Hand-over after the visit to the spraying-drone builder.

They build multirotors that spray crops, and want to buy the whole lift unit from our catalogue: an arm tube carrying a motor, folding propeller, speed controller and navigation lamp with switchable colour. Today they assemble these from four suppliers' parts, and water gets in at the joints. They would take 1,500 a year of the anticlockwise hand. The clockwise one is a later order.

**Lift and power**
- 80 N in hover on no more than 1,100 W, and 200 N for short bursts.
- Their flight control is set for 4,236 rpm and 8.7 N m at full throttle, and 3.7 N m lasting.
- The pack is 54 V nominal and 61 V full, and gives 100 A briefly.
- Throttle comes as a pulse or over CAN.

**Fit**
- Frame sockets take a round tube of 40 mm, give or take 0.1 mm, 478 mm long. Battery and signal plugs must stow in its inner end.
- The spray nozzle bolts underneath with six M3 screws on a 20 mm grid.
- Propellers fix by four M4 screws on a 31 mm circle with a 10 mm pilot. Crews must be able to change one at the field edge with a hex key.
- The propeller may sweep 1.0 m. Folded along the arm, it goes into a transport slot 200 mm wide that ends 100 mm beyond the motor's axis.
- Height over the nozzle face is at most 150 mm, and mass with the tube at most 2.0 kg.

**Surroundings**
Fertiliser, dust, washing down to IPX6, and -30 to 50 °C.

**Money**
They will pay about €290, so our works cost should stay near €160.

**Our means**
We are an ordinary drive maker, with machining, winding, balancing and assembly in house. Outside we can call on printers, foundries, forges, sheet-metal and press shops, moulders of plastic and rubber, extruders, composite shops, circuit-board assemblers, heat treaters and platers.

## Design

**What full throttle means**

8.7 N m at 4,236 rpm (444 rad/s) is 3.86 kW at the shaft. I take a propeller 874 mm across its tip stations, a disc of 0.60 m², and a figure of merit of 0.71. Lift is then (0.71 × 3,859 × √(2 × 1.225 × 0.60))^⅔ = 223 N, and I size the structure for that. Lift and torque both follow speed squared, so 80 N of hover needs 3.1 N m at about 2,540 rpm, or 830 W. The 1,100 W limit is kept if motor and controller together reach 76% efficiency.

Using the whole 1.0 m would ease hover. But torque at a given speed grows with the fifth power of diameter, so the same blade shape would ask nearly twice the 8.7 N m.

**Where the controller goes**

The controller is 27 mm high. Under the motor it would raise the unit from 129 to 156 mm, past the 150 mm limit. It goes behind the motor on top of the tube, where the propeller's wash also cools its fins. The motor stands over the tube on a clamp, the nozzle face is the clamp's underside, and the lamp closes the outer end.

**A wide, flat motor**

A geared motor could be smaller, but its gears would need oil and a seal against hose jets. I drive the propeller directly.

Torque goes with diameter squared times length. A 50 mm stator would have to be about 60 mm high and would break the height limit. At 99 mm, 15 mm is enough: 8.7 N m at the air gap is 175 N over 4,690 mm², or 37 kPa briefly, and 16 kPa at the lasting 3.7 N m.

Thirty-six teeth face 42 magnets. At full speed the flux alternates at 21 × 70.6 = 1,480 Hz, so the stack is 75 sheets of 0.2 mm electrical steel. The winding gives 120 rpm/V, or 0.080 N m/A: 46 A lasting and 109 A at peak. Full speed makes 35 V of back-voltage, which leaves 19 V of the nominal pack for losses.

Eighteen vanes under the cap draw air in at notches in the covers, through windows in the base and past the coils. The motor is open and drains. Varnish and sealed bearings protect it.

**Carrying the lift through the bearings**

Two 15 × 28 × 7 mm bearings sit in the aluminium base. The lower outer ring is pressed in under a shoulder, so lift pushes it against metal. The upper one floats on a 40 N wave spring. The lower bearing therefore sees about 260 N, against a catalogue static rating near 2.2 kN.

An end screw and a pressure cap clamp circlip, shim, inner rings, spacer and bell against the shaft's head. The circlip floats in a wide groove, and holds the rotor if the screw is lost.

**A blade that folds and still holds**

A rigid propeller turned along the arm would still reach 437 mm beyond the motor's axis, where the slot allows 100 mm, so each blade turns on a pin 35 mm from the axis. A blade of about 111 g, with its centre 0.18 m from the axis, pulls with 0.111 × 0.18 × 444² = 3.9 kN.

A pin held only in the lower hub would take that pull 6 mm above the plate, and bend to about 470 MPa. A bridge therefore supports the pins' upper ends. Hub and bridge are milled from 7075, and the pins are hardened 420 stainless steel. An O-ring under each root gives an estimated 0.6 N m of friction. A blade hanging sideways asks about 0.16 N m, so it stays where it is put.

Cost decides the blade. Carbon lay-up would be stronger, but it means 3,000 hand-made blades a year. I mould them in PA6-GF30 round a flanged bronze bush, which spreads the pull. The price is a thin margin at the eye: I estimate 75 MPa at full speed, which leaves about 1.9 on dry nylon and only 1.1 when it is damp at 50 °C.

**Gripping the tube**

With the lift at the far end of the tube, bending is 223 N × 0.454 m = 101 N m. On a 40 × 36 mm section that is 47 MPa. An aluminium tube would weigh 308 g. Carbon fibre weighs 177 g, so I buy that.

The clamp is a slit ring bored to 40.15 mm, closed by three M4 screws. Two rivets then fix the levelled position. Nozzle, motor and covers all fasten to this one piece.

**Keeping the hose out**

The controller's board lies in a die-cast aluminium case over a nylon tray. A 2 mm silicone sponge gasket is squeezed to 1 mm, and metal stops set that gap. Between the screws the tray bows, and I expect only 31 to 38% squeeze there. One silicone grommet passes all leads and the three phase pins.

Twelve 100 V transistors, two to a switch, press their metal tops on a thermal pad under the case. The lamp's board has its own well, closed by an O-ring under the lens and a rubber boot behind. The white covers only shed water and guide air.

**Leads**

The supply and signal leads leave the front of the controller, run under the motor and over the clamp, and turn back through a grommet into the tube. Their plugs lie in its inner end. The phase pins push straight into a plug bonded in the motor base, so motor and controller part without soldering.

**Making 1,500 a year**

- 112,500 laminations pay for a progressive die.
- Covers, lamp nose, lens, tray and blades are moulded, with draft on their walls.
- The finned case is die-cast, with 4° on the fins. Only the bosses, pad seat and screw holes are machined.
- The clamp is cut from an extruded section, which gives wings, lug and nozzle pad without milling them from a block.
- Base, bell, yoke and shaft are turned, because bearings and air gap depend on their running true. The 0.5 mm gap leaves little for error.
- Magnets, bearings, tube, plugs and screws are bought.

**Order of assembly and service**

The stack is coated, wound and tested before it is bonded to the base. The rotor is balanced and lowered in on a guide, because the magnets pull hard. Controller and motor are plugged together in the open, their leads are laid under the base, and the motor is screwed to the clamp. The tube follows, then plugs, grommet, clamp screws, rivets, strap, lamp and covers.

The propeller goes on last, by four M4 screws that pass beside the bridge. Thread lock would have to be renewed at each change, and without it the propeller could work loose, so these screws hold by a nylon patch. Four new ones are packed with each propeller. Blades are paired by moment, so crews change the whole balanced propeller and not one blade.

**Check against the brief**

- 200 N burst: 223 N calculated; to be tested.
- 80 N on 1,100 W: to be tested.
- 4,236 rpm and 8.7 N m at full throttle, 3.7 N m lasting: the winding suits them; speed at 54 V and heat are to be tested.
- 61 V: met, with 80 V capacitors and 100 V transistors.
- 100 A briefly: the plug is rated for 120 A briefly; the heating of leads and board is to be tested.
- Pulse or CAN throttle, and switchable lamp colour: provided; to be tested.
- Anticlockwise hand: met, as the blades' leading edges face that way seen from above.
- Sweep of 1.0 m: met, 876 mm over the tips' trailing corners.
- 200 mm slot: open. The unit fits with the hub turned square to the tube, about 153 mm folded, reaching 90 mm to one side of the tube and 66 mm beyond the motor's axis. The rotor has no brake, so the slot must keep it from turning: about 4° brings a blade to the wall, if the slot is centred on the tube. The builder must be asked whether it can; otherwise the blades need a strap.
- 150 mm height: met, 129 mm.
- 2.0 kg: not yet shown. The rating is 1,697 g with the tube. A sum over the pieces comes nearer 1.83 kg, only 8.5% under the limit, so the first unit must be weighed and the rating corrected before release.
- Tube: 40 × 478 mm, met if it is ordered to ±0.1 mm on the outside.
- Stowed plugs: met, 24 × 12 mm and 12.7 × 4 mm stacked in a 36 mm bore, 13 mm inside its end.
- Nozzle grid: met, six M3 holes at 20 mm, which screws may enter by 4.2 mm.
- Propeller face: met, four M4 on 31 mm round a 10 mm pilot.
- Propeller change with a hex key: met, with the four new patched screws from the propeller's pack.
- IPX6: to be tested, first at the gasket between its screws.
- Fertiliser and dust: not shown. Varnish, bronze bushes and the aluminium clamp on its carbon tube must be tried in the builder's fertiliser, and the open motor run in dust.
- -30 to 50 °C: not yet met, and the rest is to be tested. The damp blade eye at 50 °C is the weakest point and falls short of a twofold proof load. The glass-filled nylon must give way to a carbon-filled one that still bears 2 × 75 = 150 MPa damp at 50 °C, which will cost more. First blades of it must be pulled to failure in that state, and hold at least 2 × 3.9 = 7.8 kN. Fatigue of the eye under repeated bursts must be worked out and tested as well.
- €160: not costed. Moulded blades, the extruded clamp and the cast case serve it. All pieces must be priced before release, with the dearer blades.

The model below still has the glass-filled blades, because the carbon-filled grade has yet to be chosen by its damp strength at 50 °C. I hold back its release until the blades are changed and the new ones have passed their pull and fatigue tests, since a torn eye would send a blade flying.

design.py (build123d, millimetres) builds the pieces and their assembly, and ends with product, the parts list, where each made piece names the folder of its shop programs. Part 1 of 2:

FILE: design.py
"""Propulsion arm of a spraying multirotor: 9915 outrunner, folding propeller, speed controller and lamp on a 40 mm tube."""
import functools
import math

from build123d import *

# x runs along the tube toward the lamp, and the rotor turns about z. Heights are measured from the sprayer face.

# ---- tube and clamp
TUBE_D, TUBE_WALL, TUBE_LENGTH, TUBE_Z = 40, 2, 478, 25
SOCKET_D, SOCKET_DEPTH = 40.15, 65.8
CLAMP_END, RING_R, RING_END, LIP_D = 41.8, 23, 27, 37.6
TUBE_END = SOCKET_DEPTH - CLAMP_END
SEAT_Z, FLANGE_Z, FLANGE_Y, FLANGE_END = 58, 51.5, 35.5, 29.5  # motor seat
WING_IN, WING_OUT, WING_Z = 17.5, 23.5, 46.5
LUG_Z, LUG_Y, LUG_END, LUG_CORNER, SLIT_Z, SLIT = 35.6, 33, 18, 3, 42.2, 1  # once the ring grips a tube of 39.9 to 40.1, the slit shuts at its outer edge and props the lug
CLAMP_SCREWS, CLAMP_THREAD, CLAMP_DRILL = [(x, 27) for x in (-10, 0, 10)], 9.8, 11  # M4, tightened to 1.5 N m; depths above the slit
MOTOR_SCREWS = [(x, y) for x in (-25, 25) for y in (-31, 31)]
DOWEL, DOWEL_D, DOWEL_LENGTH, DOWEL_SEAT = (30, -20.5), 3, 6, 2.98
PAD_Y, SPRAYER_HOLES = 13, [(x, y) for x in (-27, -7, 13) for y in (-10, 10)]  # sprayer face: six M3 on a 20 mm grid
SPRAYER_THREAD, SPRAYER_DRILL = 5, 5.8  # blind, so that no screw can reach the tube; a screw may enter by 4.2
RIVET_X, RIVET_HOLE, RIVET_FACE, RIVET_GRIP = CLAMP_END - 29.8, 4.2, 22.6, 4.85
BUSH_D, BUSH_FLANGE, BUSH_WALL, BUSH_GRIP = 38.3, 42, 2.2, 5  # grommet in the clamp's lip
BUSH_LEADS = {"plus": (-3.6, 23), "minus": (3.6, 23), "signal": (-9, 27.5)}  # y and z in that grommet
LANES = {"plus": (-9.3, 48.4), "minus": (9.3, 48.4), "signal": (-13.2, 49.8), "lamp": (13.2, 49.8)}  # y and z between clamp and shaft cover
CLEAR = {2.5: 2.7, 3: 3.4, 4: 4.5, 5: 5.5}  # clearance holes

# ---- white covers and lamp
WALL, SKIRT_R, SKIRT_TOP, CREASE_Z, BOWL_SLOPE = 1.8, 54, 60.5, 41.5, 30
SEAM_X, SEAM_GAP, KEEL_Z, COLLAR_TOP, COLLAR_END = 43, 0.2, 1, 53, -70.5
HULL = [(-75, 21.3, 29.5, 23), (SEAM_X + 2, 19.5, 32, 11)]  # x, half width at the keel, half width at the crease, bilge radius
RAKE = [(COLLAR_END, 34.5), (-43.5, 0)]
PANEL_DEPTH, PANEL_BEVEL, SEAM_BAND, CHINE_Z, BLEND_R = 0.5, 1.5, 2, 12.5, 6  # the sunk side leaves a band along the seam and a rail along the keel; the collar blends into the bowl
NOTCH_PITCH, NOTCH_ANGLE, NOTCH_DEPTH = 22.5, 10, 3.2  # air inlets
COVER_SCREW_X, COVER_SCREW_Z, POCKET_R, POCKET_FLOOR, EAR = 37, 51.5, 4.3, 2.5, 2
RIVET_WINDOW, CABLE_GATE = 7.6, 19
NOSE_END, NOSE_R, NOSE_TOP = 63.5, 20.5, 53
NOSE_ROWS = [(SEAM_X, 0, 0), (47, 0.07, 0.36), (51, 0.33, 0.65), (55, 0.66, 0.84), (59, 0.89, 0.94), (NOSE_END, 1, 1)]  # x, how round it is below and above
LENS_D, LENS_FRONT, LENS_WALL, LENS_STEP_D, FACET, FACET_DEPTH = 34, 65.5, 2, 30, 4, 0.5
LEDGE_BACK, LEDGE_FRONT, LEDGE_D, ORING_ROOM, GATE_FLAT = 58.7, 60.5, 27, 1.15, 16.4
LAMP_BOARD_D, LAMP_SCREW_R, LAMP_SOCKET_R, BOARD_T = 31, 10.5, 9, 1.6
WELL_D, WELL_WALL, WELL_BACK, BOOT_BACK, BOOT_WALL = 31.6, 1.2, 53.2, 48, 1.5  # the board's well and the boot that shuts it

# ---- motor
STATOR_D, STATOR_BORE, SLOT_ROOT_R, TOOTH_W, SHOE_X, SHOE_W, TEETH = 99, 70, 37.5, 3.6, 48.1, 6.4, 36
SHEET, SHEETS, STATOR_Z, END_TURN, INSULATION = 0.2, 75, 67.5, 2.5, 0.2
STACK = SHEET * SHEETS
KEY_AT, KEY_R = 36.5, 2.6
AIR_GAP, MAGNET_T, MAGNET_H, MAGNET_W, POLES = 0.5, 2, 15, 6.4, 42
FINGER_H, MAGNET_SLOT = 3, MAGNET_W + 0.1  # fingers on the bell space the magnets and take their torque
YOKE_D, YOKE_BORE, YOKE_Z, YOKE_TOP = 107.5, 104.1, 67.5, 85
YOKE_SEAT = YOKE_BORE + 0.09  # the yoke is shrunk on with retaining compound; 0.03 of this is left at -30 C
PUTTY_Z, PUTTY_W, PUTTY_DEPTH = 85.4, 2, 0.8  # groove for the balancing putty, inside the rim of the bell
BEARING_BORE, BEARING_D, BEARING_W, INNER_RING_D, BEARING_Z = 15, 28, 7, 19.2, (59, 77.5)  # 6902
FIXED_SEAT, FLOATING_SEAT, JOURNAL = BEARING_D - 0.01, BEARING_D + 0.02, BEARING_BORE - 0.01  # only the lower outer ring is tight; the inner rings slide on and are clamped
WAVE_D, WAVE_BORE, WAVE_T, WAVE_H = 27.6, 23, 0.3, 1.4  # 3.4 high when free: it lifts the upper outer ring with 40 N, the way that the thrust acts
RIM_R, RIM_IN, RIM_Z, RIM_TOP, FLOOR_TOP = 54, 52, 60.8, 66, 64  # the rim has a fine knurl
HUB_R, HUB_TOP, SHOULDER_D, CARRIER_IN, CARRIER_TOP, LEDGE_R, SPOKE_TOP = 17, 84.5, 24, 32.5, 82.5, 36.5, 66
SPIGOT_R, SPIGOT_H, SEAT_R = 33, 1, 44
INNER_WINDOWS, OUTER_WINDOWS = (8, 17.5, 31, 3, 3.2), (16, 38, 51, 2.5, 3.2)  # count, from and to radius, rib, corner
CAP_D, CAP_T, CAP_TOP = 112.7, 1.5, 96
BELL_TOP = CAP_TOP - CAP_T
BELL_R, BELL_IN, VENT_Z, VANE_Z, VANES, VANE_T, VANE_ROOT, VENT_CORNER = 54.4, 50, 88.3, 88.6, 18, 1.4, 2.7, 1
BOSS_R, BOSS_Z, BOSS_COLLAR_R = 20, 86, 9.5
SHAFT_Z, SHAFT_TOP, KNURL_BORE, HEAD_D, HEAD_Z, HEAD_T, PILOT_D = 55.6, 100, 15.5, 19, 92.3, 2, 10
SHIM_T, CLIP_T, GROOVE_D, GROOVE_W = 1, 1, 14.3, 1.85  # DIN 988 shim and DIN 471 circlip for 15 mm
CLIP_Z = BEARING_Z[0] - SHIM_T - CLIP_T
GROOVE_Z = CLIP_Z - 0.25  # the clip floats in a wide groove: the cap presses through it, and it holds the rotor if the screw is lost
PRESSURE_CAP_D, PRESSURE_CAP_FLOOR, PRESSURE_CAP_DRAW, PRESSURE_CAP_SINK = 19, 3, 0.7, 11.2  # its floor stays clear of the shaft's end by the draw; ISO 10642 head
PRESSURE_CAP_H = PRESSURE_CAP_FLOOR + PRESSURE_CAP_DRAW + CLIP_Z - SHAFT_Z
SHAFT_COVER_Z, SHAFT_COVER_WALL, SHAFT_COVER_CIRCLE, SHAFT_COVER_ANGLE = 49.1, 1.2, 34, 22.5
SPACER_D, SPACER_BORE, SPACER_LENGTH = 18, 15.1, BEARING_Z[1] - BEARING_Z[0] - BEARING_W
SPACER_COLLAR_D, SPACER_COLLAR_W = SHOULDER_D - 0.8, 3  # the collar keeps the spacer on the axis until the shaft comes
PLUG_BACK, PLUG_HALF, PLUG_WALL, PLUG_TOP, PLUG_BORE = -55.2, 8.9, 1.1, 63, 4.9  # the motor's plug, bonded into the rear window of the base
PHASE_SOCKET_X, PHASE_SOCKET_D, PHASE_SOCKET_LENGTH, TAIL_X, TAIL_PITCH, TAIL_D = -54.6, 4.8, 12, -44.2, 4.7, 2.8  # its sockets, and the winding's tails on them
PROP_CIRCLE = 31  # propeller face: four M4 on a 31 mm circle
PROP_SCREWS = [(PROP_CIRCLE / 2 * math.cos(math.radians(a)), PROP_CIRCLE / 2 * math.sin(math.radians(a))) for a in (45, 135, 225, 315)]

# ---- propeller; heights from the top of the cap
ROTOR_ANGLE, VANE_ANGLE, FOLD = 25.6, 12, (-3, 0)
OVERFOLD = 3  # a blade meets its post this far past the square
FOLD_RANGES = [-OVERFOLD - FOLD[0], 180 + OVERFOLD - FOLD[0]], [-OVERFOLD + FOLD[1], 180 + OVERFOLD + FOLD[1]]
PIVOT, ROOT_R, ROOT_T, ROOT_TIP, WASHER_D, WASHER_T = 35, 14, 10.5, 38, 26, 0.5
PIN_D, PIN_HEAD_D, PIN_HEAD_T, PIN_Z, PIN_SEAT = 8, 11, 1.5, 6.7, 2.2  # pressed up through the hub to its head, at PIN_Z; its seat in the bridge
PIN_PRESS, PIN_JOURNAL, PIN_THREAD, PIN_DRILL = PIN_D + 0.025, PIN_D - 0.04, 10.5, 12
ROOT_BUSH_D, ROOT_FLANGE_D, ROOT_FLANGE_T = 10.5, 20, 1.5  # moulded into the root: its knurled flange shares the pull and halves the thick wall
FLANK_R, FLANK_ANGLE, FLANK_END, FLANK_H = 13.85, 3.5, 16.5, 6.4  # flat flanks of the root, which lie full on the posts
HUB_BLOCK, HUB_HALF, PLATE_Z, PLATE_TOP, WEDGE_END = 16.5, 15.5, 7.3, 12.5, (45, 10.5)
HUB_PLAN = [(49, 9.5), (PIVOT, HUB_HALF)]
POST_OUT, POST_STEP, POST_HALF, POST_TOP = 20.5, 20, 7, 23.8
HUB_SCREW_Z, HUB_COUNTERBORE, HUB_NOTCH, HUB_POCKET = 4, 7.5, (6.7, 5.5, 9, 7.5), (12.4, 6.4, 6.6, 6.5)
ROOT_PLAY, FRICTION_RING, RING_GROOVE = 0.2, (18, 2), (2.8, 1.4)  # an O-ring lifts each root against the bridge: bore and cord, its groove's width and depth
BRIDGE_Z = PLATE_TOP + ROOT_PLAY + ROOT_T + 2 * WASHER_T
BRIDGE_T, BRIDGE_STEP, BRIDGE_CHAMFER = 4, 2, 0.5
BRIDGE_PLAN = [(49, 8), (PIVOT, 14), (23, 14), (15, 7)]
BRIDGE_CROWN = [(45, 6), (22, 13), (15, 7)]
BRIDGE_SLOT, BRIDGE_WINDOW = (21.5, 5.5), (20.7, 14.5, 9.5, 3)
BLADE_EDGE = 0.7  # land at both edges
SHANK_CORES, CORE_W = [(-8.4, 9, 40, 0.8), (-2.8, 12, 46, 0.6), (2.8, 12, 46, 0), (8.4, 9, 38, -0.8)], 2.2  # across, from and to station, floor; the eye stays solid
# the middle of the span rides above the root, so that its pull eases the bending by thrust
# from the pivot: station, leading edge, trailing edge, their heights over the root's middle, thickness, camber
BLADE_ROWS = [
    (0, -12.5, 12.5, 0, 0, 9.4, 0), (10, -13.2, 13.2, 0, 0, 9.4, 0), (22, -14.6, 16.6, 0.8, -1.3, 8.7, 0.3), (36, -17.4, 25, 2.8, -4.7, 7.1, 1.3),
    (52, -21.7, 35.8, 5.4, -9.1, 5.7, 2.4), (70, -26.2, 44.8, 7.6, -12.7, 5, 3.1), (92, -28.7, 51, 8.7, -15, 4.7, 3.5), (120, -28.2, 54.3, 8.6, -15.3, 4.5, 3.5),
    (155, -26.1, 53.2, 7.6, -13, 4.3, 3.2), (195, -23.2, 48.3, 6.2, -10.2, 4, 2.8), (240, -19.8, 42.4, 4.6, -7.8, 3.6, 2.3), (285, -16, 38, 3, -6.3, 3.2, 1.9),
    (325, -12.6, 34, 1.6, -5.5, 2.9, 1.6), (358, -9.6, 31.3, 0.7, -5.1, 2.6, 1.5), (380, -7.6, 31, 0.3, -5, 2.3, 1.4), (393, -6.2, 31.6, -0.5, -6.3, 2, 1.4), (402, -4.2, 32.6, -3.3, -10.8, 1.6, 1.4)]

# ---- controller
CASE_BACK, CASE_FRONT, CASE_NOSE, CASE_STEP, CASE_Y, CASE_NECK = -162, -55.5, -52.5, -67, 27, 25.5
CASE_Z, DECK_Z, CROWN_Z, SHOULDER_Z, CASE_WALL, CASE_DRAFT, FIN_DRAFT = 52.5, 63, 72.3, 67.5, 2, 2, 4
CROWN_X, FINS, FIN_PITCH, FIN_T, FIN_Z = (-113, -77), 8, 5.5, 1.6, 68.3
FIN_RUNS = [(-157, -144), (-140.5, -129)]
FIN_RAMP = [(-125.5, FIN_Z), (-120, FIN_Z), (-115, CROWN_Z), (-76, CROWN_Z), (-64, 65.8), (-57, 65.8)]
RIBS, RIB_PITCH = 6, 6.2
REAR_SCREWS, FRONT_SCREWS, FRONT_SCREW_Z = [(-158.3, y) for y in (-23.7, 23.7)], [(-57, y) for y in (-21, 21)], 58.5
FRONT_POCKET_D, FRONT_POCKET_H, FRONT_POCKET_DRAFT = 6.1, 9, 2  # cast round the front screws' heads, which float as far as their shanks do
BOARD_X, BOARD_Y, BOARD_TOP = (-158.4, -62.3), 23.5, 56
BOARD_TAIL, BOARD_NECK = (-153.4, 18.8), (-67, 22.5)  # x and y at which it narrows, 0.8 or more from the case's cast walls
BOARD_SCREWS = [(x, y) for x in (-133, -71) for y in (-20, 20)]
LEG_Y, FET_X, FET_PAIR, FET = (-11.4, 0, 11.4), (-126.9, -136.3), (-2.85, 2.85), (6, 5, 0.7)  # two transistors a switch, with bare metal tops
CAN_D, CAN_H, CAN_PITCH = 10, 12.5, (11.05, 12.2)  # capacitors, in three staggered rows under the crown
CANS = [(sum(CROWN_X) / 2 + (k - (count - 1) / 2) * CAN_PITCH[0], row * CAN_PITCH[1]) for row, count in ((-1, 3), (0, 2), (1, 3)) for k in range(count)]
PAD_T, PAD_SIZE, PAD_SINK = 1, (19, 34), 0.4  # thermal pad, 6 W/m K: the transistors run 9 K over the case in hover, 42 K at full throttle
PEDESTAL_Z = BOARD_TOP + FET[2] + 0.8 * PAD_T
TRAY_Z, TRAY_FLOOR, TRAY_TOP = 45.5, 47.5, 51.5
GASKET_T, GASKET_LIP, INSERT_D, LIMITER = 2, 1.5, 4, (4.5, 3.2)  # inserts and limiters stand proud of the tray and set the gasket's squeeze
GROMMET_Y, GROMMET_Z, GROMMET_H = 16.8, 51.7, 7.2
BULLET_D, BULLET_PITCH, BULLET_X, BULLET_TAIL = 4, 5.6, (-70.8, -46), 7.8  # the phase pins lie under the board and stand out through the grommet
LEAD_Z = BOARD_TOP - BOARD_T - BULLET_D / 2
PHASES = {"U": -BULLET_PITCH, "V": 0, "W": BULLET_PITCH}
LEADS = {"signal": (-14.5, 50.1, 3), "plus": (-11, LEAD_Z, 4), "minus": (11, LEAD_Z, 4), "lamp": (14.5, 50.1, 3)}  # y and z in the grommet, diameter
WIRE_PAD_X = (-76, -63)  # the supply leads lie flat on their pads, in line with the grommet
SHUNT_X = -151.2
SOCKETS = {"signal": (-80.5, -16.5), "lamp": (-80.5, 16.5)}
PLUG_X, SUPPLY_PLUG, SUPPLY_PITCH, SIGNAL_PLUG = TUBE_END - TUBE_LENGTH + 45, (32, 24, 12), 12, (14, 12.7, 4)  # stowed in the tube
STRAP_X, STRAP_W, STRAP_T, STRAP_Y, STRAP_Z, STRAP_EAR = -137.5, 7, 2.3, 30.8, (37.5, 44.2), 3

MIN, MID, MAX = Align.MIN, Align.CENTER, Align.MAX
UP, DOWN = (MID, MID, MIN), (MID, MID, MAX)


def tan(degrees):
    return math.tan(math.radians(degrees))


def polar(r, degrees):
    return r * math.cos(math.radians(degrees)), r * math.sin(math.radians(degrees))


def both_sides(half):
    """An outline that is symmetric about its first axis, from the half above it."""
    return [*half, *[(a, -b) for a, b in reversed(half) if b]]


def four_ways(quarter):
    """An outline that is symmetric about both axes, from a quarter that runs toward the second axis."""
    return both_sides([*quarter, *[(-a, b) for a, b in reversed(quarter)]])


def shape(points, radius=0, plane=Plane.XY):
    """A face through points, with its corners rounded; its normal is the plane's."""
    area = sum(a[0] * b[1] - a[1] * b[0] for a, b in zip(points, [*points[1:], points[0]]))
    with BuildSketch(plane) as sketch:
        Polygon(*(points if area > 0 else points[::-1]), align=None)
        if radius:
            fillet(sketch.vertices(), radius)
    return sketch.sketch


def box_outline(a0, a1, b0, b1):
    return [(a0, b0), (a1, b0), (a1, b1), (a0, b1)]


def turned(profile):
    """A solid of revolution about z, from (radius, z) corners."""
    with BuildPart() as solid:
        revolve(shape(profile, plane=Plane.XZ), Axis.Z)
    return solid.part


def ring(outer, inner, height):
    return turned(box_outline(inner / 2, outer / 2, 0, height))


def level(z):
    return Plane.XY.offset(z)


def across(x):
    """The plane at x, with y and z as its axes."""
    return Plane.YZ.offset(x)


def beside(y):
    """The plane at y, with x and z as its axes; its normal is -y."""
    return Plane.XZ.offset(-y)


# ================================================================ tube and clamp
def make_arm_tube():
    with BuildPart() as tube:
        with BuildSketch(across(TUBE_END)):
            Circle(TUBE_D / 2)
            Circle(TUBE_D / 2 - TUBE_WALL, mode=Mode.SUBTRACT)
        extrude(amount=-TUBE_LENGTH)
        with Locations(beside(0) * Pos(RIVET_X, 0)):
            Hole(RIVET_HOLE / 2)
    return tube.part


def clamp_section():
    """The extruded section: a ring, two wings with the motor flanges, the sprayer pad and the lug on its web."""
    wing = [(10, 42), (15.5, 41), (17, SLIT_Z + SLIT + 0.2), (WING_OUT, WING_Z), (WING_OUT, FLANGE_Z), (FLANGE_Y, FLANGE_Z), (FLANGE_Y, SEAT_Z), (WING_IN, SEAT_Z), (WING_IN, 50), (10, 45)]
    with BuildSketch() as section:
        with Locations((0, TUBE_Z)):
            Circle(RING_R)
        add(shape(wing))
        add(shape([(-y, z) for y, z in wing]))
        add(shape([(1 - PAD_Y, 0), (PAD_Y - 1, 0), (PAD_Y, 1), (PAD_Y, 10), (-PAD_Y, 10), (-PAD_Y, 1)]))
        add(shape([(14, TUBE_Z + 14), (RING_R - 2, TUBE_Z), (RING_R, TUBE_Z), (RING_R, LUG_Z), (LUG_Y, LUG_Z), (LUG_Y, SLIT_Z), (14, SLIT_Z)]))
        add(shape([(15, SLIT_Z), (LUG_Y, SLIT_Z), (LUG_Y, FLANGE_Z), (WING_IN + 1, FLANGE_Z)]))
        with Locations((0, TUBE_Z)):
            Circle(LIP_D / 2, mode=Mode.SUBTRACT)
    return section.sketch


def make_tube_clamp():
    with BuildPart() as clamp:
        extrude(across(-CLAMP_END) * clamp_section(), 2 * CLAMP_END, dir=(1, 0, 0))
        with BuildSketch(across(-CLAMP_END)):
            with Locations((0, TUBE_Z)):
                Circle(SOCKET_D / 2)
        extrude(amount=SOCKET_DEPTH, mode=Mode.SUBTRACT)
        with Locations(across(-CLAMP_END) * Pos(0, TUBE_Z)):
            Cone(SOCKET_D / 2 + 0.5, SOCKET_D / 2, 0.5, align=UP, mode=Mode.SUBTRACT)  # lead-in
        # the ring ends early, so that the leads can turn back over it
        extrude(shape(box_outline(-40, 40, -1, WING_Z), plane=across(RING_END)), 20, mode=Mode.SUBTRACT)
        extrude(shape(box_outline(-WING_IN, WING_IN, 40, 60), plane=across(RING_END)), 20, mode=Mode.SUBTRACT)
        for way in (1, -1):
            for side in (1, -1):
                extrude(shape(box_outline(way * FLANGE_END, way * 50, side * WING_OUT, side * 40), plane=level(FLANGE_Z)), 10, mode=Mode.SUBTRACT)
            extrude(shape(box_outline(way * LUG_END, way * 60, TUBE_Z, FLANGE_Z), LUG_CORNER, beside(WING_OUT)), -15, mode=Mode.SUBTRACT)
            with Locations(Plane((RIVET_X, way * RIVET_FACE, TUBE_Z), z_dir=(0, way, 0))):
                Cylinder(4.5, 2, align=UP, mode=Mode.SUBTRACT)  # spot face for the rivet's head
        extrude(shape(box_outline(-50, 50, 5, 40), plane=level(SLIT_Z)), SLIT, mode=Mode.SUBTRACT)
        with Locations((0, 0, SEAT_Z)):
            Cylinder(SPIGOT_R + 0.05, SPIGOT_H + 0.2, align=DOWN, mode=Mode.SUBTRACT)
        with Locations(level(SEAT_Z)):
            with Locations(*MOTOR_SCREWS):
                Hole(CLEAR[4] / 2, SEAT_Z - FLANGE_Z)
            with Locations(DOWEL):
                Hole(DOWEL_D / 2 + 0.015, DOWEL_LENGTH / 2 + 1)
        with Locations(*[(x, y, SLIT_Z) for x, y in CLAMP_SCREWS]):
            Cylinder(CLEAR[4] / 2, SLIT_Z - LUG_Z, align=DOWN, mode=Mode.SUBTRACT)
            Cylinder(2, SLIT + CLAMP_THREAD, align=UP, mode=Mode.SUBTRACT)  # M4
            Cylinder(1.65, SLIT + CLAMP_DRILL, align=UP, mode=Mode.SUBTRACT)
        with Locations(*SPRAYER_HOLES):
            Cylinder(1.5, SPRAYER_THREAD, align=UP, mode=Mode.SUBTRACT)  # M3
            Cylinder(1.25, SPRAYER_DRILL, align=UP, mode=Mode.SUBTRACT)
        with Locations(beside(0)):
            with Locations((RIVET_X, TUBE_Z)):
                Cylinder(RIVET_HOLE / 2, 60, mode=Mode.SUBTRACT)
            with Locations((COVER_SCREW_X, COVER_SCREW_Z), (-COVER_SCREW_X, COVER_SCREW_Z)):
                Cylinder(1.5, 60, mode=Mode.SUBTRACT)  # M3
    return clamp.part


def make_tube_grommet():
    """Its flange bears on the clamp's ring at x = 0, and its collars grip the leads."""
    with BuildPart() as grommet:
        with Locations(across(0)):
            Cylinder(BUSH_FLANGE / 2, BUSH_WALL, align=UP)
            add(Pos(0, 0, TUBE_END + 0.2 - RING_END) * ring(BUSH_D, BUSH_D - 2 * BUSH_WALL, RING_END - TUBE_END - 0.2))
        for name, (y, z) in BUSH_LEADS.items():
            with Locations(across(BUSH_WALL) * Pos(y, z - TUBE_Z)):
                Cylinder(LEADS[name][2] / 2 + 1.3, BUSH_GRIP, align=DOWN)
                Cylinder(LEADS[name][2] / 2 - 0.15, BUSH_GRIP, align=DOWN, mode=Mode.SUBTRACT)
    return grommet.part


# ================================================================ white covers
def skirt(wall=0):
    """The round bowl under the motor; with wall, the room inside it."""
    r, top = SKIRT_R - wall, SKIRT_TOP + 40 * bool(wall)
    edge = CREASE_Z + wall * tan(45 - BOWL_SLOPE / 2)
    with BuildPart() as bowl:
        with BuildSketch(Plane.XZ) as profile:
            add(shape([(0, edge - (r - 15) * tan(BOWL_SLOPE)), (15, edge - (r - 15) * tan(BOWL_SLOPE)), (r, edge), (r, top), (0, top)]))
            if not wall:
                fillet(profile.vertices().group_by(Axis.X)[-1].sort_by(Axis.Y)[0], 1.2)
        revolve(axis=Axis.Z)
    return bowl.part.rotate(Axis.Z, 90)


def hull_section(x, keel, shoulder, bilge, wall=0):
    """Half of the hull's outline at x, on the -y side; keel and collar lean by 1 degree, for draft, and the keel's inside by 3."""
    lean, draft = (shoulder - keel) / (CREASE_Z - KEEL_Z), tan(3 if wall == WALL else 1)
    low, top = KEEL_Z + wall, COLLAR_TOP + 0.5 - wall
    foot, side = keel + lean * wall - wall * math.hypot(1, lean), shoulder - wall
    with BuildSketch(across(x)) as section:
        add(shape([(5, low - 5 * draft), (-foot, low + foot * draft), (-side, CREASE_Z), (-side, top - side * tan(1)), (5, top + 0.1)]))
        fillet(section.vertices().sort_by_distance((-foot, low, 0))[0], bilge - wall)
        fillet(section.vertices().sort_by_distance((-side, top, 0))[0], 0.3 if wall else 1.2)
    return section.sketch


def hull(wall=0):
    with BuildPart() as solid:
        loft([hull_section(*row, wall) for row in HULL], ruled=True)
    return solid.part


def hull_side(x, z, depth):
    """The point at x and z that lies depth under the near side of the hull."""
    (x0, keel0, shoulder0, _), (x1, keel1, shoulder1, _) = HULL
    along, rise = (x - x0) / (x1 - x0), (z - KEEL_Z) / (CREASE_Z - KEEL_Z)
    keel, shoulder = keel0 + along * (keel1 - keel0), shoulder0 + along * (shoulder1 - shoulder0)
    return depth - keel - rise * (shoulder - keel), z


def side_panel():
    """What is sunk into the hull's side, between the rail and the crease; it rises to the band by a bevel."""
    band, deep = SEAM_X - SEAM_GAP - SEAM_BAND, 8 * PANEL_DEPTH
    sections = []
    for x, depth in ((COLLAR_END - 2, deep), (band - 8 * PANEL_BEVEL, deep), (band + PANEL_BEVEL, -PANEL_DEPTH)):
        rail, crease = CHINE_Z + depth / 2, CREASE_Z - 4 * depth
        sections.append(shape([hull_side(x, CHINE_Z - 0.5, -1), hull_side(x, rail, depth), hull_side(x, crease, depth), hull_side(x, CREASE_Z + 4, -1)], plane=across(x)))
    with BuildPart() as panel:
        loft(sections, ruled=True)
        add(hull(PANEL_DEPTH), mode=Mode.SUBTRACT)
    return panel.part


def collar_blend(wall=0):
    """A cove round the back of the bowl, as wide as the collar that it stands on; with wall, the room inside it."""
    foot = COLLAR_TOP - 0.1
    with BuildPart() as blend:
        with BuildSketch(Plane.XZ):
            add(shape(box_outline(1 + wall - SKIRT_R, -SKIRT_R - BLEND_R, foot - 0.5 - wall, foot + BLEND_R)))
            with Locations((-SKIRT_R - BLEND_R - 0.05, foot + BLEND_R)):
                Circle(BLEND_R + wall, mode=Mode.SUBTRACT)
        revolve(axis=Axis.Z, revolution_arc=45)
        extrude(shape([(0, 0), *[(x, 1.3 + wall - shoulder) for x, _, shoulder, _ in HULL[::-1]], (HULL[0][0], 0)]), SKIRT_TOP, mode=Mode.INTERSECT)
    return blend.part


def u_shape(x, r, top, y):
    """A round-bottomed notch about a cover screw, in the plane at y."""
    with BuildSketch(beside(y)) as notch:
        with BuildLine():
            Polyline((x - r, COVER_SCREW_Z), (x - r, top), (x + r, top), (x + r, COVER_SCREW_Z))
            ThreePointArc((x + r, COVER_SCREW_Z), (x, COVER_SCREW_Z - r), (x - r, COVER_SCREW_Z))
        make_face()
    return notch.sketch


def notch_span(angle, part):
    return [polar(SKIRT_R, angle + way * NOTCH_ANGLE / 2)[part] for way in (-1, 1)]


@functools.cache
def cover_room():
    """All that lies inside the near cover: the bowl, the hull, and the openings for pad, controller and leads."""
    inner = -WING_OUT - EAR
    with BuildPart() as room:
        add(skirt(WALL))
        add(hull(WALL))
        add(collar_blend(WALL))
        extrude(shape([(-90, 5), (-90, -PAD_Y - 0.5), (RING_END + 0.5, -PAD_Y - 0.5), (RING_END + 1.5, 5)], plane=level(-40)), 55)
        gate = [(-90, 5), (-90, -CASE_Y - 0.3), (CASE_STEP + 0.5, -CASE_Y - 0.3), (CASE_STEP + 2, -CASE_NECK - 0.3), (CASE_NOSE + 0.3, -CASE_NECK - 0.3), (CASE_NOSE + 0.7, -CABLE_GATE), (-40, -CABLE_GATE), (-40, 5)]
        extrude(shape(gate, plane=level(TRAY_FLOOR)), 55)
        for x in (-COVER_SCREW_X, COVER_SCREW_X):
            loft([u_shape(x, POCKET_R + 1.5, SEAT_Z - 1.7, inner), u_shape(x, POCKET_R + 2, SEAT_Z - 0.3, inner - 25)], ruled=True, mode=Mode.SUBTRACT)
    return room.part


@functools.cache
def cover_recesses():
    """What is sunk into the near cover from outside: screw pockets, air inlets and the rivet's window."""
    floor = -WING_OUT - EAR - POCKET_FLOOR
    with BuildPart() as cuts:
        for x in (-COVER_SCREW_X, COVER_SCREW_X):
            loft([u_shape(x, POCKET_R - 0.1, SKIRT_TOP + 3, floor), u_shape(x, POCKET_R + 0.4, SKIRT_TOP + 4, floor - 30)], ruled=True)
            with Locations(beside(-WING_OUT - EAR) * Pos(x, COVER_SCREW_Z)):
                Cylinder(CLEAR[3] / 2, POCKET_FLOOR + 1, align=UP)
        for angle in (-90 - NOTCH_PITCH, -90, -90 + NOTCH_PITCH):
            extrude(shape(box_outline(*notch_span(angle, 0), SKIRT_TOP - NOTCH_DEPTH, SKIRT_TOP + 3), 0.5, beside(-45)), 14, taper=-1)
        with Locations(beside(-22) * Pos(RIVET_X, TUBE_Z)):
            Cone(RIVET_WINDOW / 2 - 0.1, RIVET_WINDOW / 2 + 0.4, 30, align=UP)
    return cuts.part


@functools.cache
def make_near_cover():
    side_view = [(SEAM_X - SEAM_GAP, 0), (SEAM_X - SEAM_GAP, 70), (COLLAR_END, 70), *RAKE]
    with BuildPart() as cover:
        add(hull())
        add(side_panel(), mode=Mode.SUBTRACT)
        add(skirt())
        add(collar_blend())
        extrude(shape(side_view, plane=beside(-0.1)), 60, mode=Mode.INTERSECT)
        add(cover_room(), mode=Mode.SUBTRACT)
        add(cover_recesses(), mode=Mode.SUBTRACT)
    return cover.part


def make_far_cover():
    with BuildPart() as cover:
        add(make_near_cover())
        mirror(about=Plane.XZ, mode=Mode.REPLACE)
    return cover.part


def nose_section(x, low, high, wall=0):
    """The nose's outline at x: the hull's section, drawn toward the lamp's circle by low and high."""
    _, keel, shoulder, bilge = HULL[-1]
    rim = hull_section(0, keel, shoulder, bilge).face().outer_wire()
    half = []
    for angle in (-90, -72, -58, -47, -36, -22, -6, 10, 24, 40, 56, 73, 90):
        u, v = polar(1, angle)
        if angle < 30:
            ray = Edge.make_line((0, 0, TUBE_Z), (0, -60 * u, TUBE_Z + 60 * v))
            full = (rim.distance_to_with_closest_points(ray)[1] - Vector(0, 0, TUBE_Z)).length
        else:
            full = NOSE_TOP - TUBE_Z + 5.5 * ((90 - angle) / 50) ** 2
        share = low + (high - low) * min(max(v + 0.6, 0), 1)
        half.append(polar(full + (NOSE_R - full) * share - wall * (1 + 0.45 * u * (1 - share)), angle))
    points = [*half, *[(-y, z) for y, z in reversed(half[1:-1])]]
    return Face(Wire(Edge.make_spline([Vector(x, y, TUBE_Z + z) for y, z in points], periodic=True, parameters=list(range(len(points) + 1)))))


@functools.cache
def nose_room():
    """All that lies inside the nose, behind the lamp's ledge."""
    with BuildPart() as room:
        loft([nose_section(x - 0.6, low, high, WALL) for x, low, high in NOSE_ROWS])
        split(bisect_by=across(LEDGE_BACK), keep=Keep.BOTTOM)
        add(skirt(WALL))
        split(bisect_by=across(SEAM_X - 0.3))
    return room.part


def nose_inlets():
    with BuildPart() as cuts:
        for angle in (-NOTCH_PITCH, 0, NOTCH_PITCH):
            extrude(shape(box_outline(*notch_span(angle, 1), SKIRT_TOP - NOTCH_DEPTH, SKIRT_TOP + 3), 0.5, across(45)), 14, taper=-3)
    return cuts.part


@functools.cache
def make_lamp_nose():
    with BuildPart() as nose:
        loft([nose_section(*row) for row in NOSE_ROWS])
        fillet(nose.faces().sort_by(Axis.X)[-1].edges(), 1.5)
        add(skirt())
        split(bisect_by=across(SEAM_X + 0.1))
        add(nose_room(), mode=Mode.SUBTRACT)
        add(nose_inlets(), mode=Mode.SUBTRACT)
        with Locations(across(LEDGE_FRONT) * Pos(0, TUBE_Z)):
            Cone(LENS_D / 2 + 0.1, LENS_D / 2 + 0.2, 4, align=UP, mode=Mode.SUBTRACT)
            Cylinder(LEDGE_D / 2, 4, align=DOWN, mode=Mode.SUBTRACT)
        with Locations(across(0) * Pos(0, TUBE_Z)):
            add(turned([(WELL_D / 2, LEDGE_BACK), (WELL_D / 2 + 0.1, WELL_BACK), (WELL_D / 2 + WELL_WALL - 0.1, WELL_BACK), (WELL_D / 2 + WELL_WALL, LEDGE_BACK)]))
        with BuildPart(mode=Mode.PRIVATE) as ears:  # held under the front cover screws
            for side in (1, -1):
                ends = [(COVER_SCREW_X - 4.5, 0.1, 3.6), (48, -0.1, 4)]
                loft([shape(box_outline(side * (WING_OUT + thin + 0.1), side * (WING_OUT + EAR - thin - 0.1), COVER_SCREW_Z - high, COVER_SCREW_Z + high), plane=across(x)) for x, thin, high in ends], ruled=True)
            Cylinder(SKIRT_R - WALL / 2, 2 * SKIRT_TOP, mode=Mode.INTERSECT)
            with Locations(beside(0) * Pos(COVER_SCREW_X, COVER_SCREW_Z)):
                Cylinder(CLEAR[3] / 2, 60, mode=Mode.SUBTRACT)
        add(ears.part)
    return nose.part


def make_lens():
    """Its axis is z, and z = 0 bears on the nose's ledge."""
    top, inner, lean = LENS_FRONT - LEDGE_FRONT, LEDGE_D / 2 - 0.2, 0.06
    with BuildPart() as lens:
        add(turned([(inner, 0), (LENS_STEP_D / 2, 0), (LENS_STEP_D / 2, ORING_ROOM), (LENS_D / 2, ORING_ROOM), (LENS_D / 2 - lean, top - 1.6), (LENS_D / 2 - 1.2, top),
                    (0, top), (0, top - LENS_WALL), (inner - lean, top - LENS_WALL)]))
        with Locations(*[(y, 0, LEDGE_BACK - LEDGE_FRONT) for y in (-LAMP_SCREW_R, LAMP_SCREW_R)]):  # bosses
            Cone(2.1, 2.2, top + 0.5, align=UP)
            Cone(0.93, 0.87, 5.4, align=UP, mode=Mode.SUBTRACT)
        extrude(shape([(GATE_FLAT, ORING_ROOM), (LENS_D, ORING_ROOM), (LENS_D, top), (GATE_FLAT - 2 * lean, top)], plane=Plane.XZ), LENS_D, both=True, mode=Mode.SUBTRACT)  # room for the gate's scar
        for plane in (Plane.XZ, Plane.YZ):  # prisms that spread the light
            for k in range(-3, 4):
                extrude(shape([(k * FACET, top - FACET_DEPTH), (k * FACET + 1.6, top + FACET_DEPTH), (k * FACET - 1.6, top + FACET_DEPTH)], plane=plane), LENS_D, both=True, mode=Mode.SUBTRACT)
    return lens.part


def make_lamp_board():
    with BuildPart() as board:
        Cylinder(LAMP_BOARD_D / 2, BOARD_T, align=UP)
        with Locations((-LAMP_SCREW_R, 0), (LAMP_SCREW_R, 0)):
            Hole(1.2)
    return board.part


def make_lamp_boot():
    """Its skirt is squeezed into the board's well, and its collar grips the lead; z is the lamp's axis."""
    skirt_r, inner, end = WELL_D / 2 + 0.4, WELL_D / 2 - 1.7, LEDGE_BACK - BOARD_T - 0.5
    with BuildPart() as boot:
        add(turned([(0, BOOT_BACK), (inner + 1, BOOT_BACK), (inner + BOOT_WALL, BOOT_BACK + 0.5), (inner + BOOT_WALL, WELL_BACK - BOOT_WALL), (WELL_D / 2 + WELL_WALL, WELL_BACK - BOOT_WALL),
                    (WELL_D / 2 + WELL_WALL, WELL_BACK), (skirt_r, WELL_BACK), (skirt_r, end - 1), (skirt_r - 0.6, end), (inner, end), (inner, BOOT_BACK + BOOT_WALL), (0, BOOT_BACK + BOOT_WALL)]))
        with Locations((0, LAMP_SOCKET_R, BOOT_BACK + BOOT_WALL)):
            Cylinder(LEADS["lamp"][2] / 2 + 1.3, 2 * BOOT_WALL, align=DOWN)
            Cylinder(LEADS["lamp"][2] / 2 - 0.15, 2 * BOOT_WALL, align=DOWN, mode=Mode.SUBTRACT)
    return boot.part


# ================================================================ motor
def window(count, r0, r1, rib, corner):
    """One of count openings between straight ribs, centred on +x."""
    half = 180 / count
    apex = rib / 2 / math.sin(math.radians(half))
    with BuildSketch() as opening:
        add(shape([(apex, 0), (apex + 70, -70 * tan(half)), (apex + 70, 70 * tan(half))]))
        Circle(r1, mode=Mode.INTERSECT)
        Circle(r0, mode=Mode.SUBTRACT)
        fillet(opening.vertices(), corner)
    return opening.sketch


def outer_window_angles():
    """The four places of the motor screws stay solid."""
    return [k * 360 / OUTER_WINDOWS[0] for k in range(OUTER_WINDOWS[0]) if k % 4 != 2]


def shaft_cover_screws():
    """On two spokes of the base."""
    return [polar(SHAFT_COVER_CIRCLE / 2, SHAFT_COVER_ANGLE + turn) for turn in (0, 180)]


def base_profile():
    """The motor base as it comes off the lathe."""
    seat, upper, foot = FIXED_SEAT / 2, FLOATING_SEAT / 2, SEAT_Z - SPIGOT_H
    low, high = BEARING_Z[0] + BEARING_W, BEARING_Z[1] - WAVE_H
    return [(seat + 0.4, foot), (SPIGOT_R - 0.4, foot), (SPIGOT_R, foot + 0.4), (SPIGOT_R, SEAT_Z), (SEAT_R, SEAT_Z), (RIM_IN - 1, RIM_Z), (RIM_R, RIM_Z), (RIM_R, RIM_TOP - 0.4), (RIM_R - 0.4, RIM_TOP),
            (LEDGE_R, RIM_TOP), (LEDGE_R, STATOR_Z), (STATOR_BORE / 2, STATOR_Z), (STATOR_BORE / 2, CARRIER_TOP - 0.5), (STATOR_BORE / 2 - 0.5, CARRIER_TOP), (HUB_R, CARRIER_TOP), (HUB_R, HUB_TOP),
            (upper + 0.4, HUB_TOP), (upper, HUB_TOP - 0.4), (upper, high), (SHOULDER_D / 2, high), (SHOULDER_D / 2, low), (seat, low), (seat, foot + 0.4)]


def make_motor_base():
    with BuildPart() as base:
        add(turned(base_profile()))
        add(turned(box_outline(HUB_R, CARRIER_IN, SPOKE_TOP, HUB_TOP)), mode=Mode.SUBTRACT)
        add(turned(box_outline(LEDGE_R, RIM_IN, FLOOR_TOP, RIM_TOP)), mode=Mode.SUBTRACT)
        with BuildSketch(level(SEAT_Z - SPIGOT_H)):
            with PolarLocations(0, INNER_WINDOWS[0]):
                add(window(*INNER_WINDOWS))
            with Locations(*[Rot(0, 0, angle) for angle in outer_window_angles()]):
                add(window(*OUTER_WINDOWS))
        extrude(amount=SPOKE_TOP - SEAT_Z + SPIGOT_H, mode=Mode.SUBTRACT)
        with Locations((KEY_AT, 0, STATOR_Z)):
            Cylinder(KEY_R, STACK, align=UP, mode=Mode.SUBTRACT)  # keyway of the stack
        with Locations(*[(x, y, FLOOR_TOP) for x, y in MOTOR_SCREWS]):
            Cylinder(2, FLOOR_TOP - SEAT_Z, align=DOWN, mode=Mode.SUBTRACT)  # M4
        with Locations((*DOWEL, SEAT_Z)):
            Cylinder(DOWEL_SEAT / 2, DOWEL_LENGTH / 2 + 0.6, align=UP, mode=Mode.SUBTRACT)
            Cylinder(DOWEL_D / 2 - 0.1, DOWEL_LENGTH / 2 + 1.1, align=UP, mode=Mode.SUBTRACT)
        with Locations(*[(x, y, SEAT_Z - SPIGOT_H) for x, y in shaft_cover_screws()]):
            Cylinder(1.25, 5.6, align=UP, mode=Mode.SUBTRACT)  # M2.5
            Cylinder(1.025, 6.5, align=UP, mode=Mode.SUBTRACT)
    return base.part


def slot_outline():
    """The slot between the tooth on +x and the next, out past the rim."""
    root = math.sqrt(SLOT_ROOT_R**2 - TOOTH_W**2 / 4)
    side = [(root, TOOTH_W / 2), (SHOE_X, TOOTH_W / 2), (SHOE_X + 0.4, SHOE_W / 2), (STATOR_D / 2 + 0.8, SHOE_W / 2)]
    return side + [polar(math.hypot(x, y), 360 / TEETH - math.degrees(math.atan2(y, x))) for x, y in reversed(side)]


@functools.cache
def lamination_outline():
    with BuildSketch() as outline:
        Circle(STATOR_D / 2)
        Circle(STATOR_BORE / 2 + 0.03, mode=Mode.SUBTRACT)
        with Locations((KEY_AT, 0)):
            Circle(KEY_R - 0.1)
        with PolarLocations(0, TEETH):
            add(shape(slot_outline()), mode=Mode.SUBTRACT)
    return outline.sketch


def make_lamination():
    with BuildPart() as lamination:
        extrude(lamination_outline(), SHEET)
    return lamination.part


def make_insulation():
    """The epoxy coat of the bonded stack: it lines the slots and covers both ends, but not the seat or the air gap."""
    with BuildPart() as coat:
        with BuildSketch(level(-INSULATION)):
            Circle(STATOR_D / 2 - 0.4)
            Circle(LEDGE_R + 0.2, mode=Mode.SUBTRACT)
            with PolarLocations(0, TEETH):
                add(offset(shape(slot_outline()), -INSULATION, kind=Kind.INTERSECTION, mode=Mode.PRIVATE), mode=Mode.SUBTRACT)
        extrude(amount=STACK + 2 * INSULATION)
        extrude(lamination_outline(), STACK, mode=Mode.SUBTRACT)
    return coat.part


def make_coil():  # thirteen turns round the tooth on +x
    with BuildPart() as coil:
        for x, end in ((SLOT_ROOT_R + 2 * INSULATION, END_TURN - 0.6), (SHOE_X - INSULATION, END_TURN)):
            half = x * tan(180 / TEETH) - 0.1
            with BuildSketch(across(x)):
                RectangleRounded(2 * half, STACK + 2 * end, half - 1)
        loft()
        Box(2 * STATOR_D, TOOTH_W + 2 * INSULATION, STACK + 2 * INSULATION, mode=Mode.SUBTRACT)
    return coil.part


def make_magnet():  # on +x
    inner = STATOR_D / 2 + AIR_GAP
    with BuildPart() as magnet:
        add(ring(2 * (inner + MAGNET_T), 2 * inner, MAGNET_H))
        Box(YOKE_D, MAGNET_W, MAGNET_H, align=(MIN, MID, MIN), mode=Mode.INTERSECT)
    return magnet.part


def yoke_profile():
    inner, outer = YOKE_BORE / 2, YOKE_D / 2
    return [(inner, YOKE_Z), (outer - 0.3, YOKE_Z), (outer, YOKE_Z + 0.3), (outer, YOKE_TOP), (inner + 0.3, YOKE_TOP), (inner, YOKE_TOP - 0.3)]


def make_yoke():
    with BuildPart() as yoke:
        add(turned(yoke_profile()))
    return yoke.part


def bell_profile():
    """The rotor bell as it comes off the lathe."""
    spigot, foot, bore = YOKE_SEAT / 2, STATOR_Z + MAGNET_H - FINGER_H, KNURL_BORE / 2
    return [(bore, HUB_TOP), (BELL_IN, HUB_TOP), (BELL_IN, foot), (spigot - 0.4, foot), (spigot, foot + 0.7), (spigot, YOKE_TOP), (BELL_R, YOKE_TOP), (BELL_R, BELL_TOP),
            (HEAD_D / 2 + 0.15, BELL_TOP), (HEAD_D / 2 + 0.15, HEAD_Z), (bore + 0.4, HEAD_Z), (bore, HEAD_Z - 0.4)]


def vent():
    """The passage between two fan vanes, centred on +x."""
    half = 180 / VANES
    apex = VANE_T / 2 / math.sin(math.radians(half))
    with BuildSketch() as passage:
        add(shape([(apex, 0), (apex + 60, -60 * tan(half)), (apex + 60, 60 * tan(half))]))
        fillet(passage.vertices().sort_by(Axis.X)[0], VANE_ROOT + 0.7)
    return passage.sketch


def make_rotor_bell():
    with BuildPart() as bell:
        add(turned(bell_profile()))
        add(turned([(BOSS_COLLAR_R, HUB_TOP), (BELL_IN, HUB_TOP), (BELL_IN, VANE_Z), (BOSS_R, VANE_Z), (BOSS_R, BOSS_Z), (BOSS_COLLAR_R, BOSS_Z)]), mode=Mode.SUBTRACT)
        add(turned(box_outline(BELL_IN - 1, BELL_IN + PUTTY_DEPTH, PUTTY_Z, PUTTY_Z + PUTTY_W)), mode=Mode.SUBTRACT)
        with BuildSketch(level(STATOR_Z + MAGNET_H)):
            with PolarLocations(BELL_IN + 1, POLES):
                Rectangle(4, MAGNET_SLOT)
        extrude(amount=-FINGER_H, mode=Mode.SUBTRACT)
        with BuildPart(mode=Mode.PRIVATE) as passage:
            extrude(level(VENT_Z) * vent(), BELL_TOP - VENT_Z)
            fillet(passage.edges().group_by(Axis.Z)[0].sort_by(Axis.X)[:-1], VENT_CORNER)
        with PolarLocations(0, VANES, VANE_ANGLE + 180 / VANES):
            add(passage.part, mode=Mode.SUBTRACT)
        with Locations(*[(x, y, BELL_TOP) for x, y in PROP_SCREWS]):
            Hole(2)  # M4
    return bell.part


def make_cap_disc():  # the roof of the fan is a piece of its own
    with BuildPart() as disc:
        Cylinder(CAP_D / 2, CAP_T, align=UP)
        Hole(PILOT_D / 2 + 0.1)
        with Locations(*PROP_SCREWS):
            Hole(CLEAR[4] / 2)
    return disc.part


def shaft_profile(stock=0):
    """Outside of the shaft from its foot up; stock is left on the journal for grinding."""
    journal, knurl, pilot, head = JOURNAL / 2 + stock, KNURL_BORE / 2 + 0.025, PILOT_D / 2 - 0.02, HEAD_Z + HEAD_T
    return [(journal - 0.4, SHAFT_Z), (journal, SHAFT_Z + 0.4), (journal, GROOVE_Z), (GROOVE_D / 2, GROOVE_Z), (GROOVE_D / 2, GROOVE_Z + GROOVE_W), (journal, GROOVE_Z + GROOVE_W), (journal, HUB_TOP + 0.8),
            (knurl, HUB_TOP + 1.5), (knurl, HEAD_Z), (HEAD_D / 2, HEAD_Z), (HEAD_D / 2, head), (pilot, head), (pilot, SHAFT_TOP - 0.5), (pilot - 0.5, SHAFT_TOP)]


def make_shaft():
    with BuildPart() as shaft:
        add(turned([(0, SHAFT_Z), *shaft_profile(), (0, SHAFT_TOP)]))
        with Locations((0, 0, SHAFT_Z)):
            Cylinder(2.5, 10, align=UP, mode=Mode.SUBTRACT)  # M5
            Cylinder(2.1, 13, align=UP, mode=Mode.SUBTRACT)
    return shaft.part


def spacer_profile():
    """Half of the spacer, from its bore over one end to its collar; both ends are alike."""
    bore, collar = SPACER_BORE / 2, (SPACER_LENGTH - SPACER_COLLAR_W) / 2
    return [(bore, 0.5), (bore + 0.5, 0), (SPACER_D / 2, 0), (SPACER_D / 2, collar), (SPACER_COLLAR_D / 2 - 0.5, collar), (SPACER_COLLAR_D / 2, collar + 0.5)]


def make_bearing_spacer():
    half = spacer_profile()
    with BuildPart() as spacer:
        add(turned([*half, *[(r, SPACER_LENGTH - z) for r, z in reversed(half)]]))
    return spacer.part


def pressure_cap_profile():
    """From the screw's countersink round the outside to the floor of the recess."""
    hole, sink, outer, recess = CLEAR[5] / 2, PRESSURE_CAP_SINK / 2, PRESSURE_CAP_D / 2, BEARING_BORE / 2 + 0.15
    return [(hole, sink - hole), (sink, 0), (sink + 0.6, 0), (outer, 1.4), (outer, PRESSURE_CAP_H), (recess, PRESSURE_CAP_H), (recess, PRESSURE_CAP_FLOOR), (hole, PRESSURE_CAP_FLOOR)]


def make_pressure_cap():  # its screw clamps clip, shim, both inner rings, the spacer and the bell against the shaft's head
    with BuildPart() as cap:
        add(turned(pressure_cap_profile()))
    return cap.part


def plug_riser(inset=0):
    """The part of the motor's plug that stands in the base's rear window."""
    with BuildSketch() as riser:
        add(window(*OUTER_WINDOWS), rotation=180)
        offset(amount=-0.1 - inset)
    return riser.sketch


@functools.cache
def plug_well():
    """Where the winding's tails come down to the sockets; after soldering it is filled with epoxy, which also bonds the sockets."""
    with BuildPart() as well:
        extrude(level(PLUG_TOP) * plug_riser(PLUG_WALL), LEAD_Z - PLUG_TOP, taper=0.5)
        with Locations((TAIL_X - TAIL_D, 0, LEAD_Z)):
            Box(10, 2 * PLUG_HALF, PHASE_SOCKET_D / 2 + 0.8, align=(MAX, MID, MIN), mode=Mode.SUBTRACT)
    return well.part


def make_motor_plug():
    with BuildPart() as plug:
        plan = shape(box_outline(PLUG_BACK, -OUTER_WINDOWS[1] - 0.1, -PLUG_HALF, PLUG_HALF), 1, level(SEAT_Z))
        extrude(plan, LEAD_Z - PHASE_SOCKET_D / 2 - 0.9 - SEAT_Z, taper=0.6)
        extrude(level(SEAT_Z) * plug_riser(), PLUG_TOP - SEAT_Z, taper=0.6)
        add(plug_well(), mode=Mode.SUBTRACT)
        with Locations(*[across(PHASE_SOCKET_X + PHASE_SOCKET_LENGTH) * Pos(y, LEAD_Z) for y in PHASES.values()]):
            Cylinder(PLUG_BORE / 2, PHASE_SOCKET_LENGTH + 2, align=DOWN, mode=Mode.SUBTRACT)
    return plug.part

def make_shaft_cover():
    """It keeps the leads off the turning end of the shaft; its spigot sits in the lower bearing's seat."""
    foot, wall, spigot, low = SEAT_Z - SPIGOT_H, SHAFT_COVER_WALL, FIXED_SEAT / 2 - 0.15, SHAFT_COVER_Z
    with BuildPart() as cover:
        add(turned([(1, low), (4.5, low), (13.1, low + 3.2), (13.2, foot - wall), (15, foot - wall), (15, foot), (spigot, foot), (spigot - 0.05, foot + 1.2),
                    (12.1, foot + 1.2), (11.9, low + 4.05), (4.3, low + wall), (1, low + wall)]))  # the hole drains it
        with BuildSketch(level(foot)):
            SlotCenterToCenter(SHAFT_COVER_CIRCLE, 6, rotation=SHAFT_COVER_ANGLE)
            Circle(spigot, mode=Mode.SUBTRACT)
            with Locations(*shaft_cover_screws()):
                Circle(CLEAR[2.5] / 2, mode=Mode.SUBTRACT)
        extrude(amount=-wall)
    return cover.part


# ================================================================ propeller
def hub_notch(side):
    start, narrow, wide, _ = HUB_NOTCH
    with BuildSketch() as notch:
        add(shape([(-narrow, side * start), (narrow, side * start), (narrow + 0.3, side * 12.5), (wide + 1.5, side * (HUB_HALF + 3)), (-wide - 1.5, side * (HUB_HALF + 3)), (-narrow - 0.3, side * 12.5)], 1.7))
    return notch.sketch


def hub_pocket(side):
    at, length, width, _ = HUB_POCKET
    return shape(box_outline(side * at - length / 2, side * at + length / 2, -width / 2, width / 2), 1.7)


def flank(station, lean):
    """How far from a pivot lies a flank that leans by this angle, at a station along it."""
    return FLANK_R / math.cos(math.radians(lean)) + station * tan(lean)


def post_outline(side):
    """The post clears the root's round; toward both ends it falls away, to lie flat on the root's flank."""
    lean = FLANK_ANGLE + OVERFOLD
    start = (PIVOT - POST_OUT - flank(0, lean)) / tan(lean)
    return [(side * x, y) for x, y in both_sides([(POST_OUT, start), (PIVOT - flank(HUB_HALF, lean), HUB_HALF), (HUB_BLOCK, HUB_HALF)])]


def make_lower_hub():
    with BuildPart() as hub:
        extrude(shape(four_ways(HUB_PLAN), 1.5, level(PLATE_Z)), PLATE_TOP - PLATE_Z)
        with BuildPart():  # the keel that rises to both ends
            extrude(shape(four_ways([WEDGE_END, (HUB_BLOCK, HUB_HALF)])), PLATE_Z)
            extrude(shape([(-HUB_BLOCK, 0), (HUB_BLOCK, 0), (WEDGE_END[0], PLATE_Z), (-WEDGE_END[0], PLATE_Z)], plane=Plane.XZ), HUB_HALF + 1, both=True, mode=Mode.INTERSECT)
        for side in (1, -1):
            extrude(shape(post_outline(side), plane=level(PLATE_TOP)), POST_TOP - PLATE_TOP)
        for side in (1, -1):
            extrude(shape(box_outline(-PIVOT, PIVOT, side * POST_HALF, side * PIVOT), plane=level(POST_STEP)), POST_TOP, mode=Mode.SUBTRACT)
            extrude(level(HUB_NOTCH[3]) * hub_notch(side), PLATE_TOP, mode=Mode.SUBTRACT)
            extrude(level(HUB_POCKET[3]) * hub_pocket(side), PLATE_TOP, mode=Mode.SUBTRACT)
        with Locations(level(PLATE_TOP)):
            Hole(PILOT_D / 2)
            with Locations(*PROP_SCREWS):
                CounterBoreHole(CLEAR[4] / 2, HUB_COUNTERBORE / 2, PLATE_TOP - HUB_SCREW_Z)
        with Locations((-PIVOT, 0, PIN_Z), (PIVOT, 0, PIN_Z)):
            Cylinder(PIN_D / 2, PLATE_TOP, align=UP, mode=Mode.SUBTRACT)
            Cone(PIN_D / 2 + 0.4, PIN_D / 2, 0.4, align=UP, mode=Mode.SUBTRACT)
            Cylinder(PIN_HEAD_D / 2 + 0.5, PIN_Z, align=DOWN, mode=Mode.SUBTRACT)
        with Locations(*[(x, 0, PLATE_TOP - RING_GROOVE[1]) for x in (-PIVOT, PIVOT)]):
            add(ring(sum(FRICTION_RING) + RING_GROOVE[0], sum(FRICTION_RING) - RING_GROOVE[0], RING_GROOVE[1]), mode=Mode.SUBTRACT)
    return hub.part


def bridge_openings():
    at, length, width, corner = BRIDGE_WINDOW
    with BuildSketch() as openings:
        SlotOverall(*BRIDGE_SLOT)
        with Locations((-at, 0), (at, 0)):
            add(shape(four_ways([(length / 2, width / 2 - corner), (length / 2 - corner - 0.5, width / 2)]), 2))
    return openings.sketch


def make_bridge():
    with BuildPart() as bridge:
        extrude(shape(four_ways(BRIDGE_PLAN), 3.2), BRIDGE_STEP)
        extrude(shape(four_ways(BRIDGE_CROWN), 3.2, level(BRIDGE_STEP)), BRIDGE_T - BRIDGE_STEP)
        extrude(bridge_openings(), BRIDGE_T, mode=Mode.SUBTRACT)
        chamfer(bridge.faces().sort_by(Axis.Z)[-1].edges(), BRIDGE_CHAMFER)
        with Locations((-PIVOT, 0), (PIVOT, 0)):
            Hole(CLEAR[4] / 2)
            Cylinder(PIN_D / 2, PIN_SEAT, align=UP, mode=Mode.SUBTRACT)
    return bridge.part


def pin_profile(stock=0):
    """Outside of a pivot pin from its head up, in the hub's heights; stock is left for grinding."""
    head, seat, journal, foot, top = PIN_HEAD_D / 2, PIN_PRESS / 2 + stock, PIN_JOURNAL / 2 + stock, PIN_Z - PIN_HEAD_T, BRIDGE_Z + PIN_SEAT
    return [(head - 0.3, foot), (head, foot + 0.3), (head, PIN_Z), (seat, PIN_Z), (seat, PLATE_TOP - 0.3), (journal, PLATE_TOP), (journal, top - 0.3), (journal - 0.3, top)]


def make_pivot_pin():  # it stands in the hub without the bolt, which only holds the bridge on its end
    outline = pin_profile()
    with BuildPart() as pin:
        add(turned([(0, outline[0][1]), *outline, (0, outline[-1][1])]))
        with Locations((0, 0, outline[-1][1])):
            Cylinder(2, PIN_THREAD, align=DOWN, mode=Mode.SUBTRACT)  # M4
            Cylinder(1.65, PIN_DRILL, align=DOWN, mode=Mode.SUBTRACT)
    return pin.part


def bush_profile():
    """The upper half of the bush, from its bore to the rim of its flange."""
    bore, barrel, end, flange = PIN_D / 2, ROOT_BUSH_D / 2, ROOT_T / 2, ROOT_FLANGE_T / 2
    return [(bore, end - 0.3), (bore + 0.3, end), (barrel, end), (barrel, flange + 0.5), (barrel + 0.5, flange), (ROOT_FLANGE_D / 2, flange)]


def make_root_bush():
    with BuildPart() as bush:
        add(turned(both_sides(bush_profile())))
    return bush.part


def make_blade_washer():
    with BuildPart() as washer:
        Cylinder(WASHER_D / 2, WASHER_T, align=UP)
        Hole(PIN_D / 2 + 0.15)
    return washer.part


def blade_section(station, lead, trail, lead_z, trail_z, thickness, camber):
    """A cambered aerofoil across the blade; toward the root it fills out to an oval."""
    oval = max(1 - station / 60, 0)
    sides = []
    for way in (1, -1):
        points = []
        for t in (0, 0.02, 0.07, 0.16, 0.3, 0.45, 0.6, 0.75, 0.87, 0.95, 1):
            foil = 2.6 * math.sqrt(t) * (1 - t)
            half = BLADE_EDGE / 2 + (thickness - BLADE_EDGE) / 2 * (foil * (1 - oval) + oval * (4 * t * (1 - t)) ** 0.4)
            points.append(Vector(lead + (trail - lead) * t, station, lead_z + (trail_z - lead_z) * t + camber * 4 * t * (1 - t) + way * half))
        sides.append(Edge.make_spline(points, parameters=[0, 0.04, 0.1, 0.19, 0.32, 0.46, 0.6, 0.74, 0.86, 0.94, 1]))
    top, bottom = sides
    return Face(Wire([top, Edge.make_line(top @ 1, bottom @ 1), bottom, Edge.make_line(bottom @ 0, top @ 0)]))


@functools.cache
def make_blade():
    """It points along +y from its pivot, with the leading edge toward -x."""
    lean = ROOT_T / 2 * tan(1)
    with BuildPart() as blade:
        loft([blade_section(*row) for row in BLADE_ROWS])
        add(turned([(0, -ROOT_T / 2), (ROOT_R - lean, -ROOT_T / 2), (ROOT_R, 0), (ROOT_R - lean, ROOT_T / 2), (0, ROOT_T / 2)]))
        flanks = [(flank(0, FLANK_ANGLE), 0), (flank(FLANK_END, FLANK_ANGLE), FLANK_END), (5, FLANK_END + 10)]
        for way in (1, -1):
            extrude(shape([*flanks, *[(-x, y) for x, y in reversed(flanks)]]), way * FLANK_H / 2, taper=1)
        extrude(shape([(-12.3, 2), (12.3, 2), (9.5, 18), (0, ROOT_TIP + 3), (-9.5, 18)], 2, level(0.6)), ROOT_T / 2 - 1, taper=3)  # the flat shield on the root
        Hole(ROOT_BUSH_D / 2)
        add(make_root_bush(), mode=Mode.SUBTRACT)
        for x, start, end, floor in SHANK_CORES:
            extrude(shape(box_outline(x - CORE_W / 2, x + CORE_W / 2, start, end), 1, level(floor)), -ROOT_T, taper=-1.5, mode=Mode.SUBTRACT)
    return blade.part
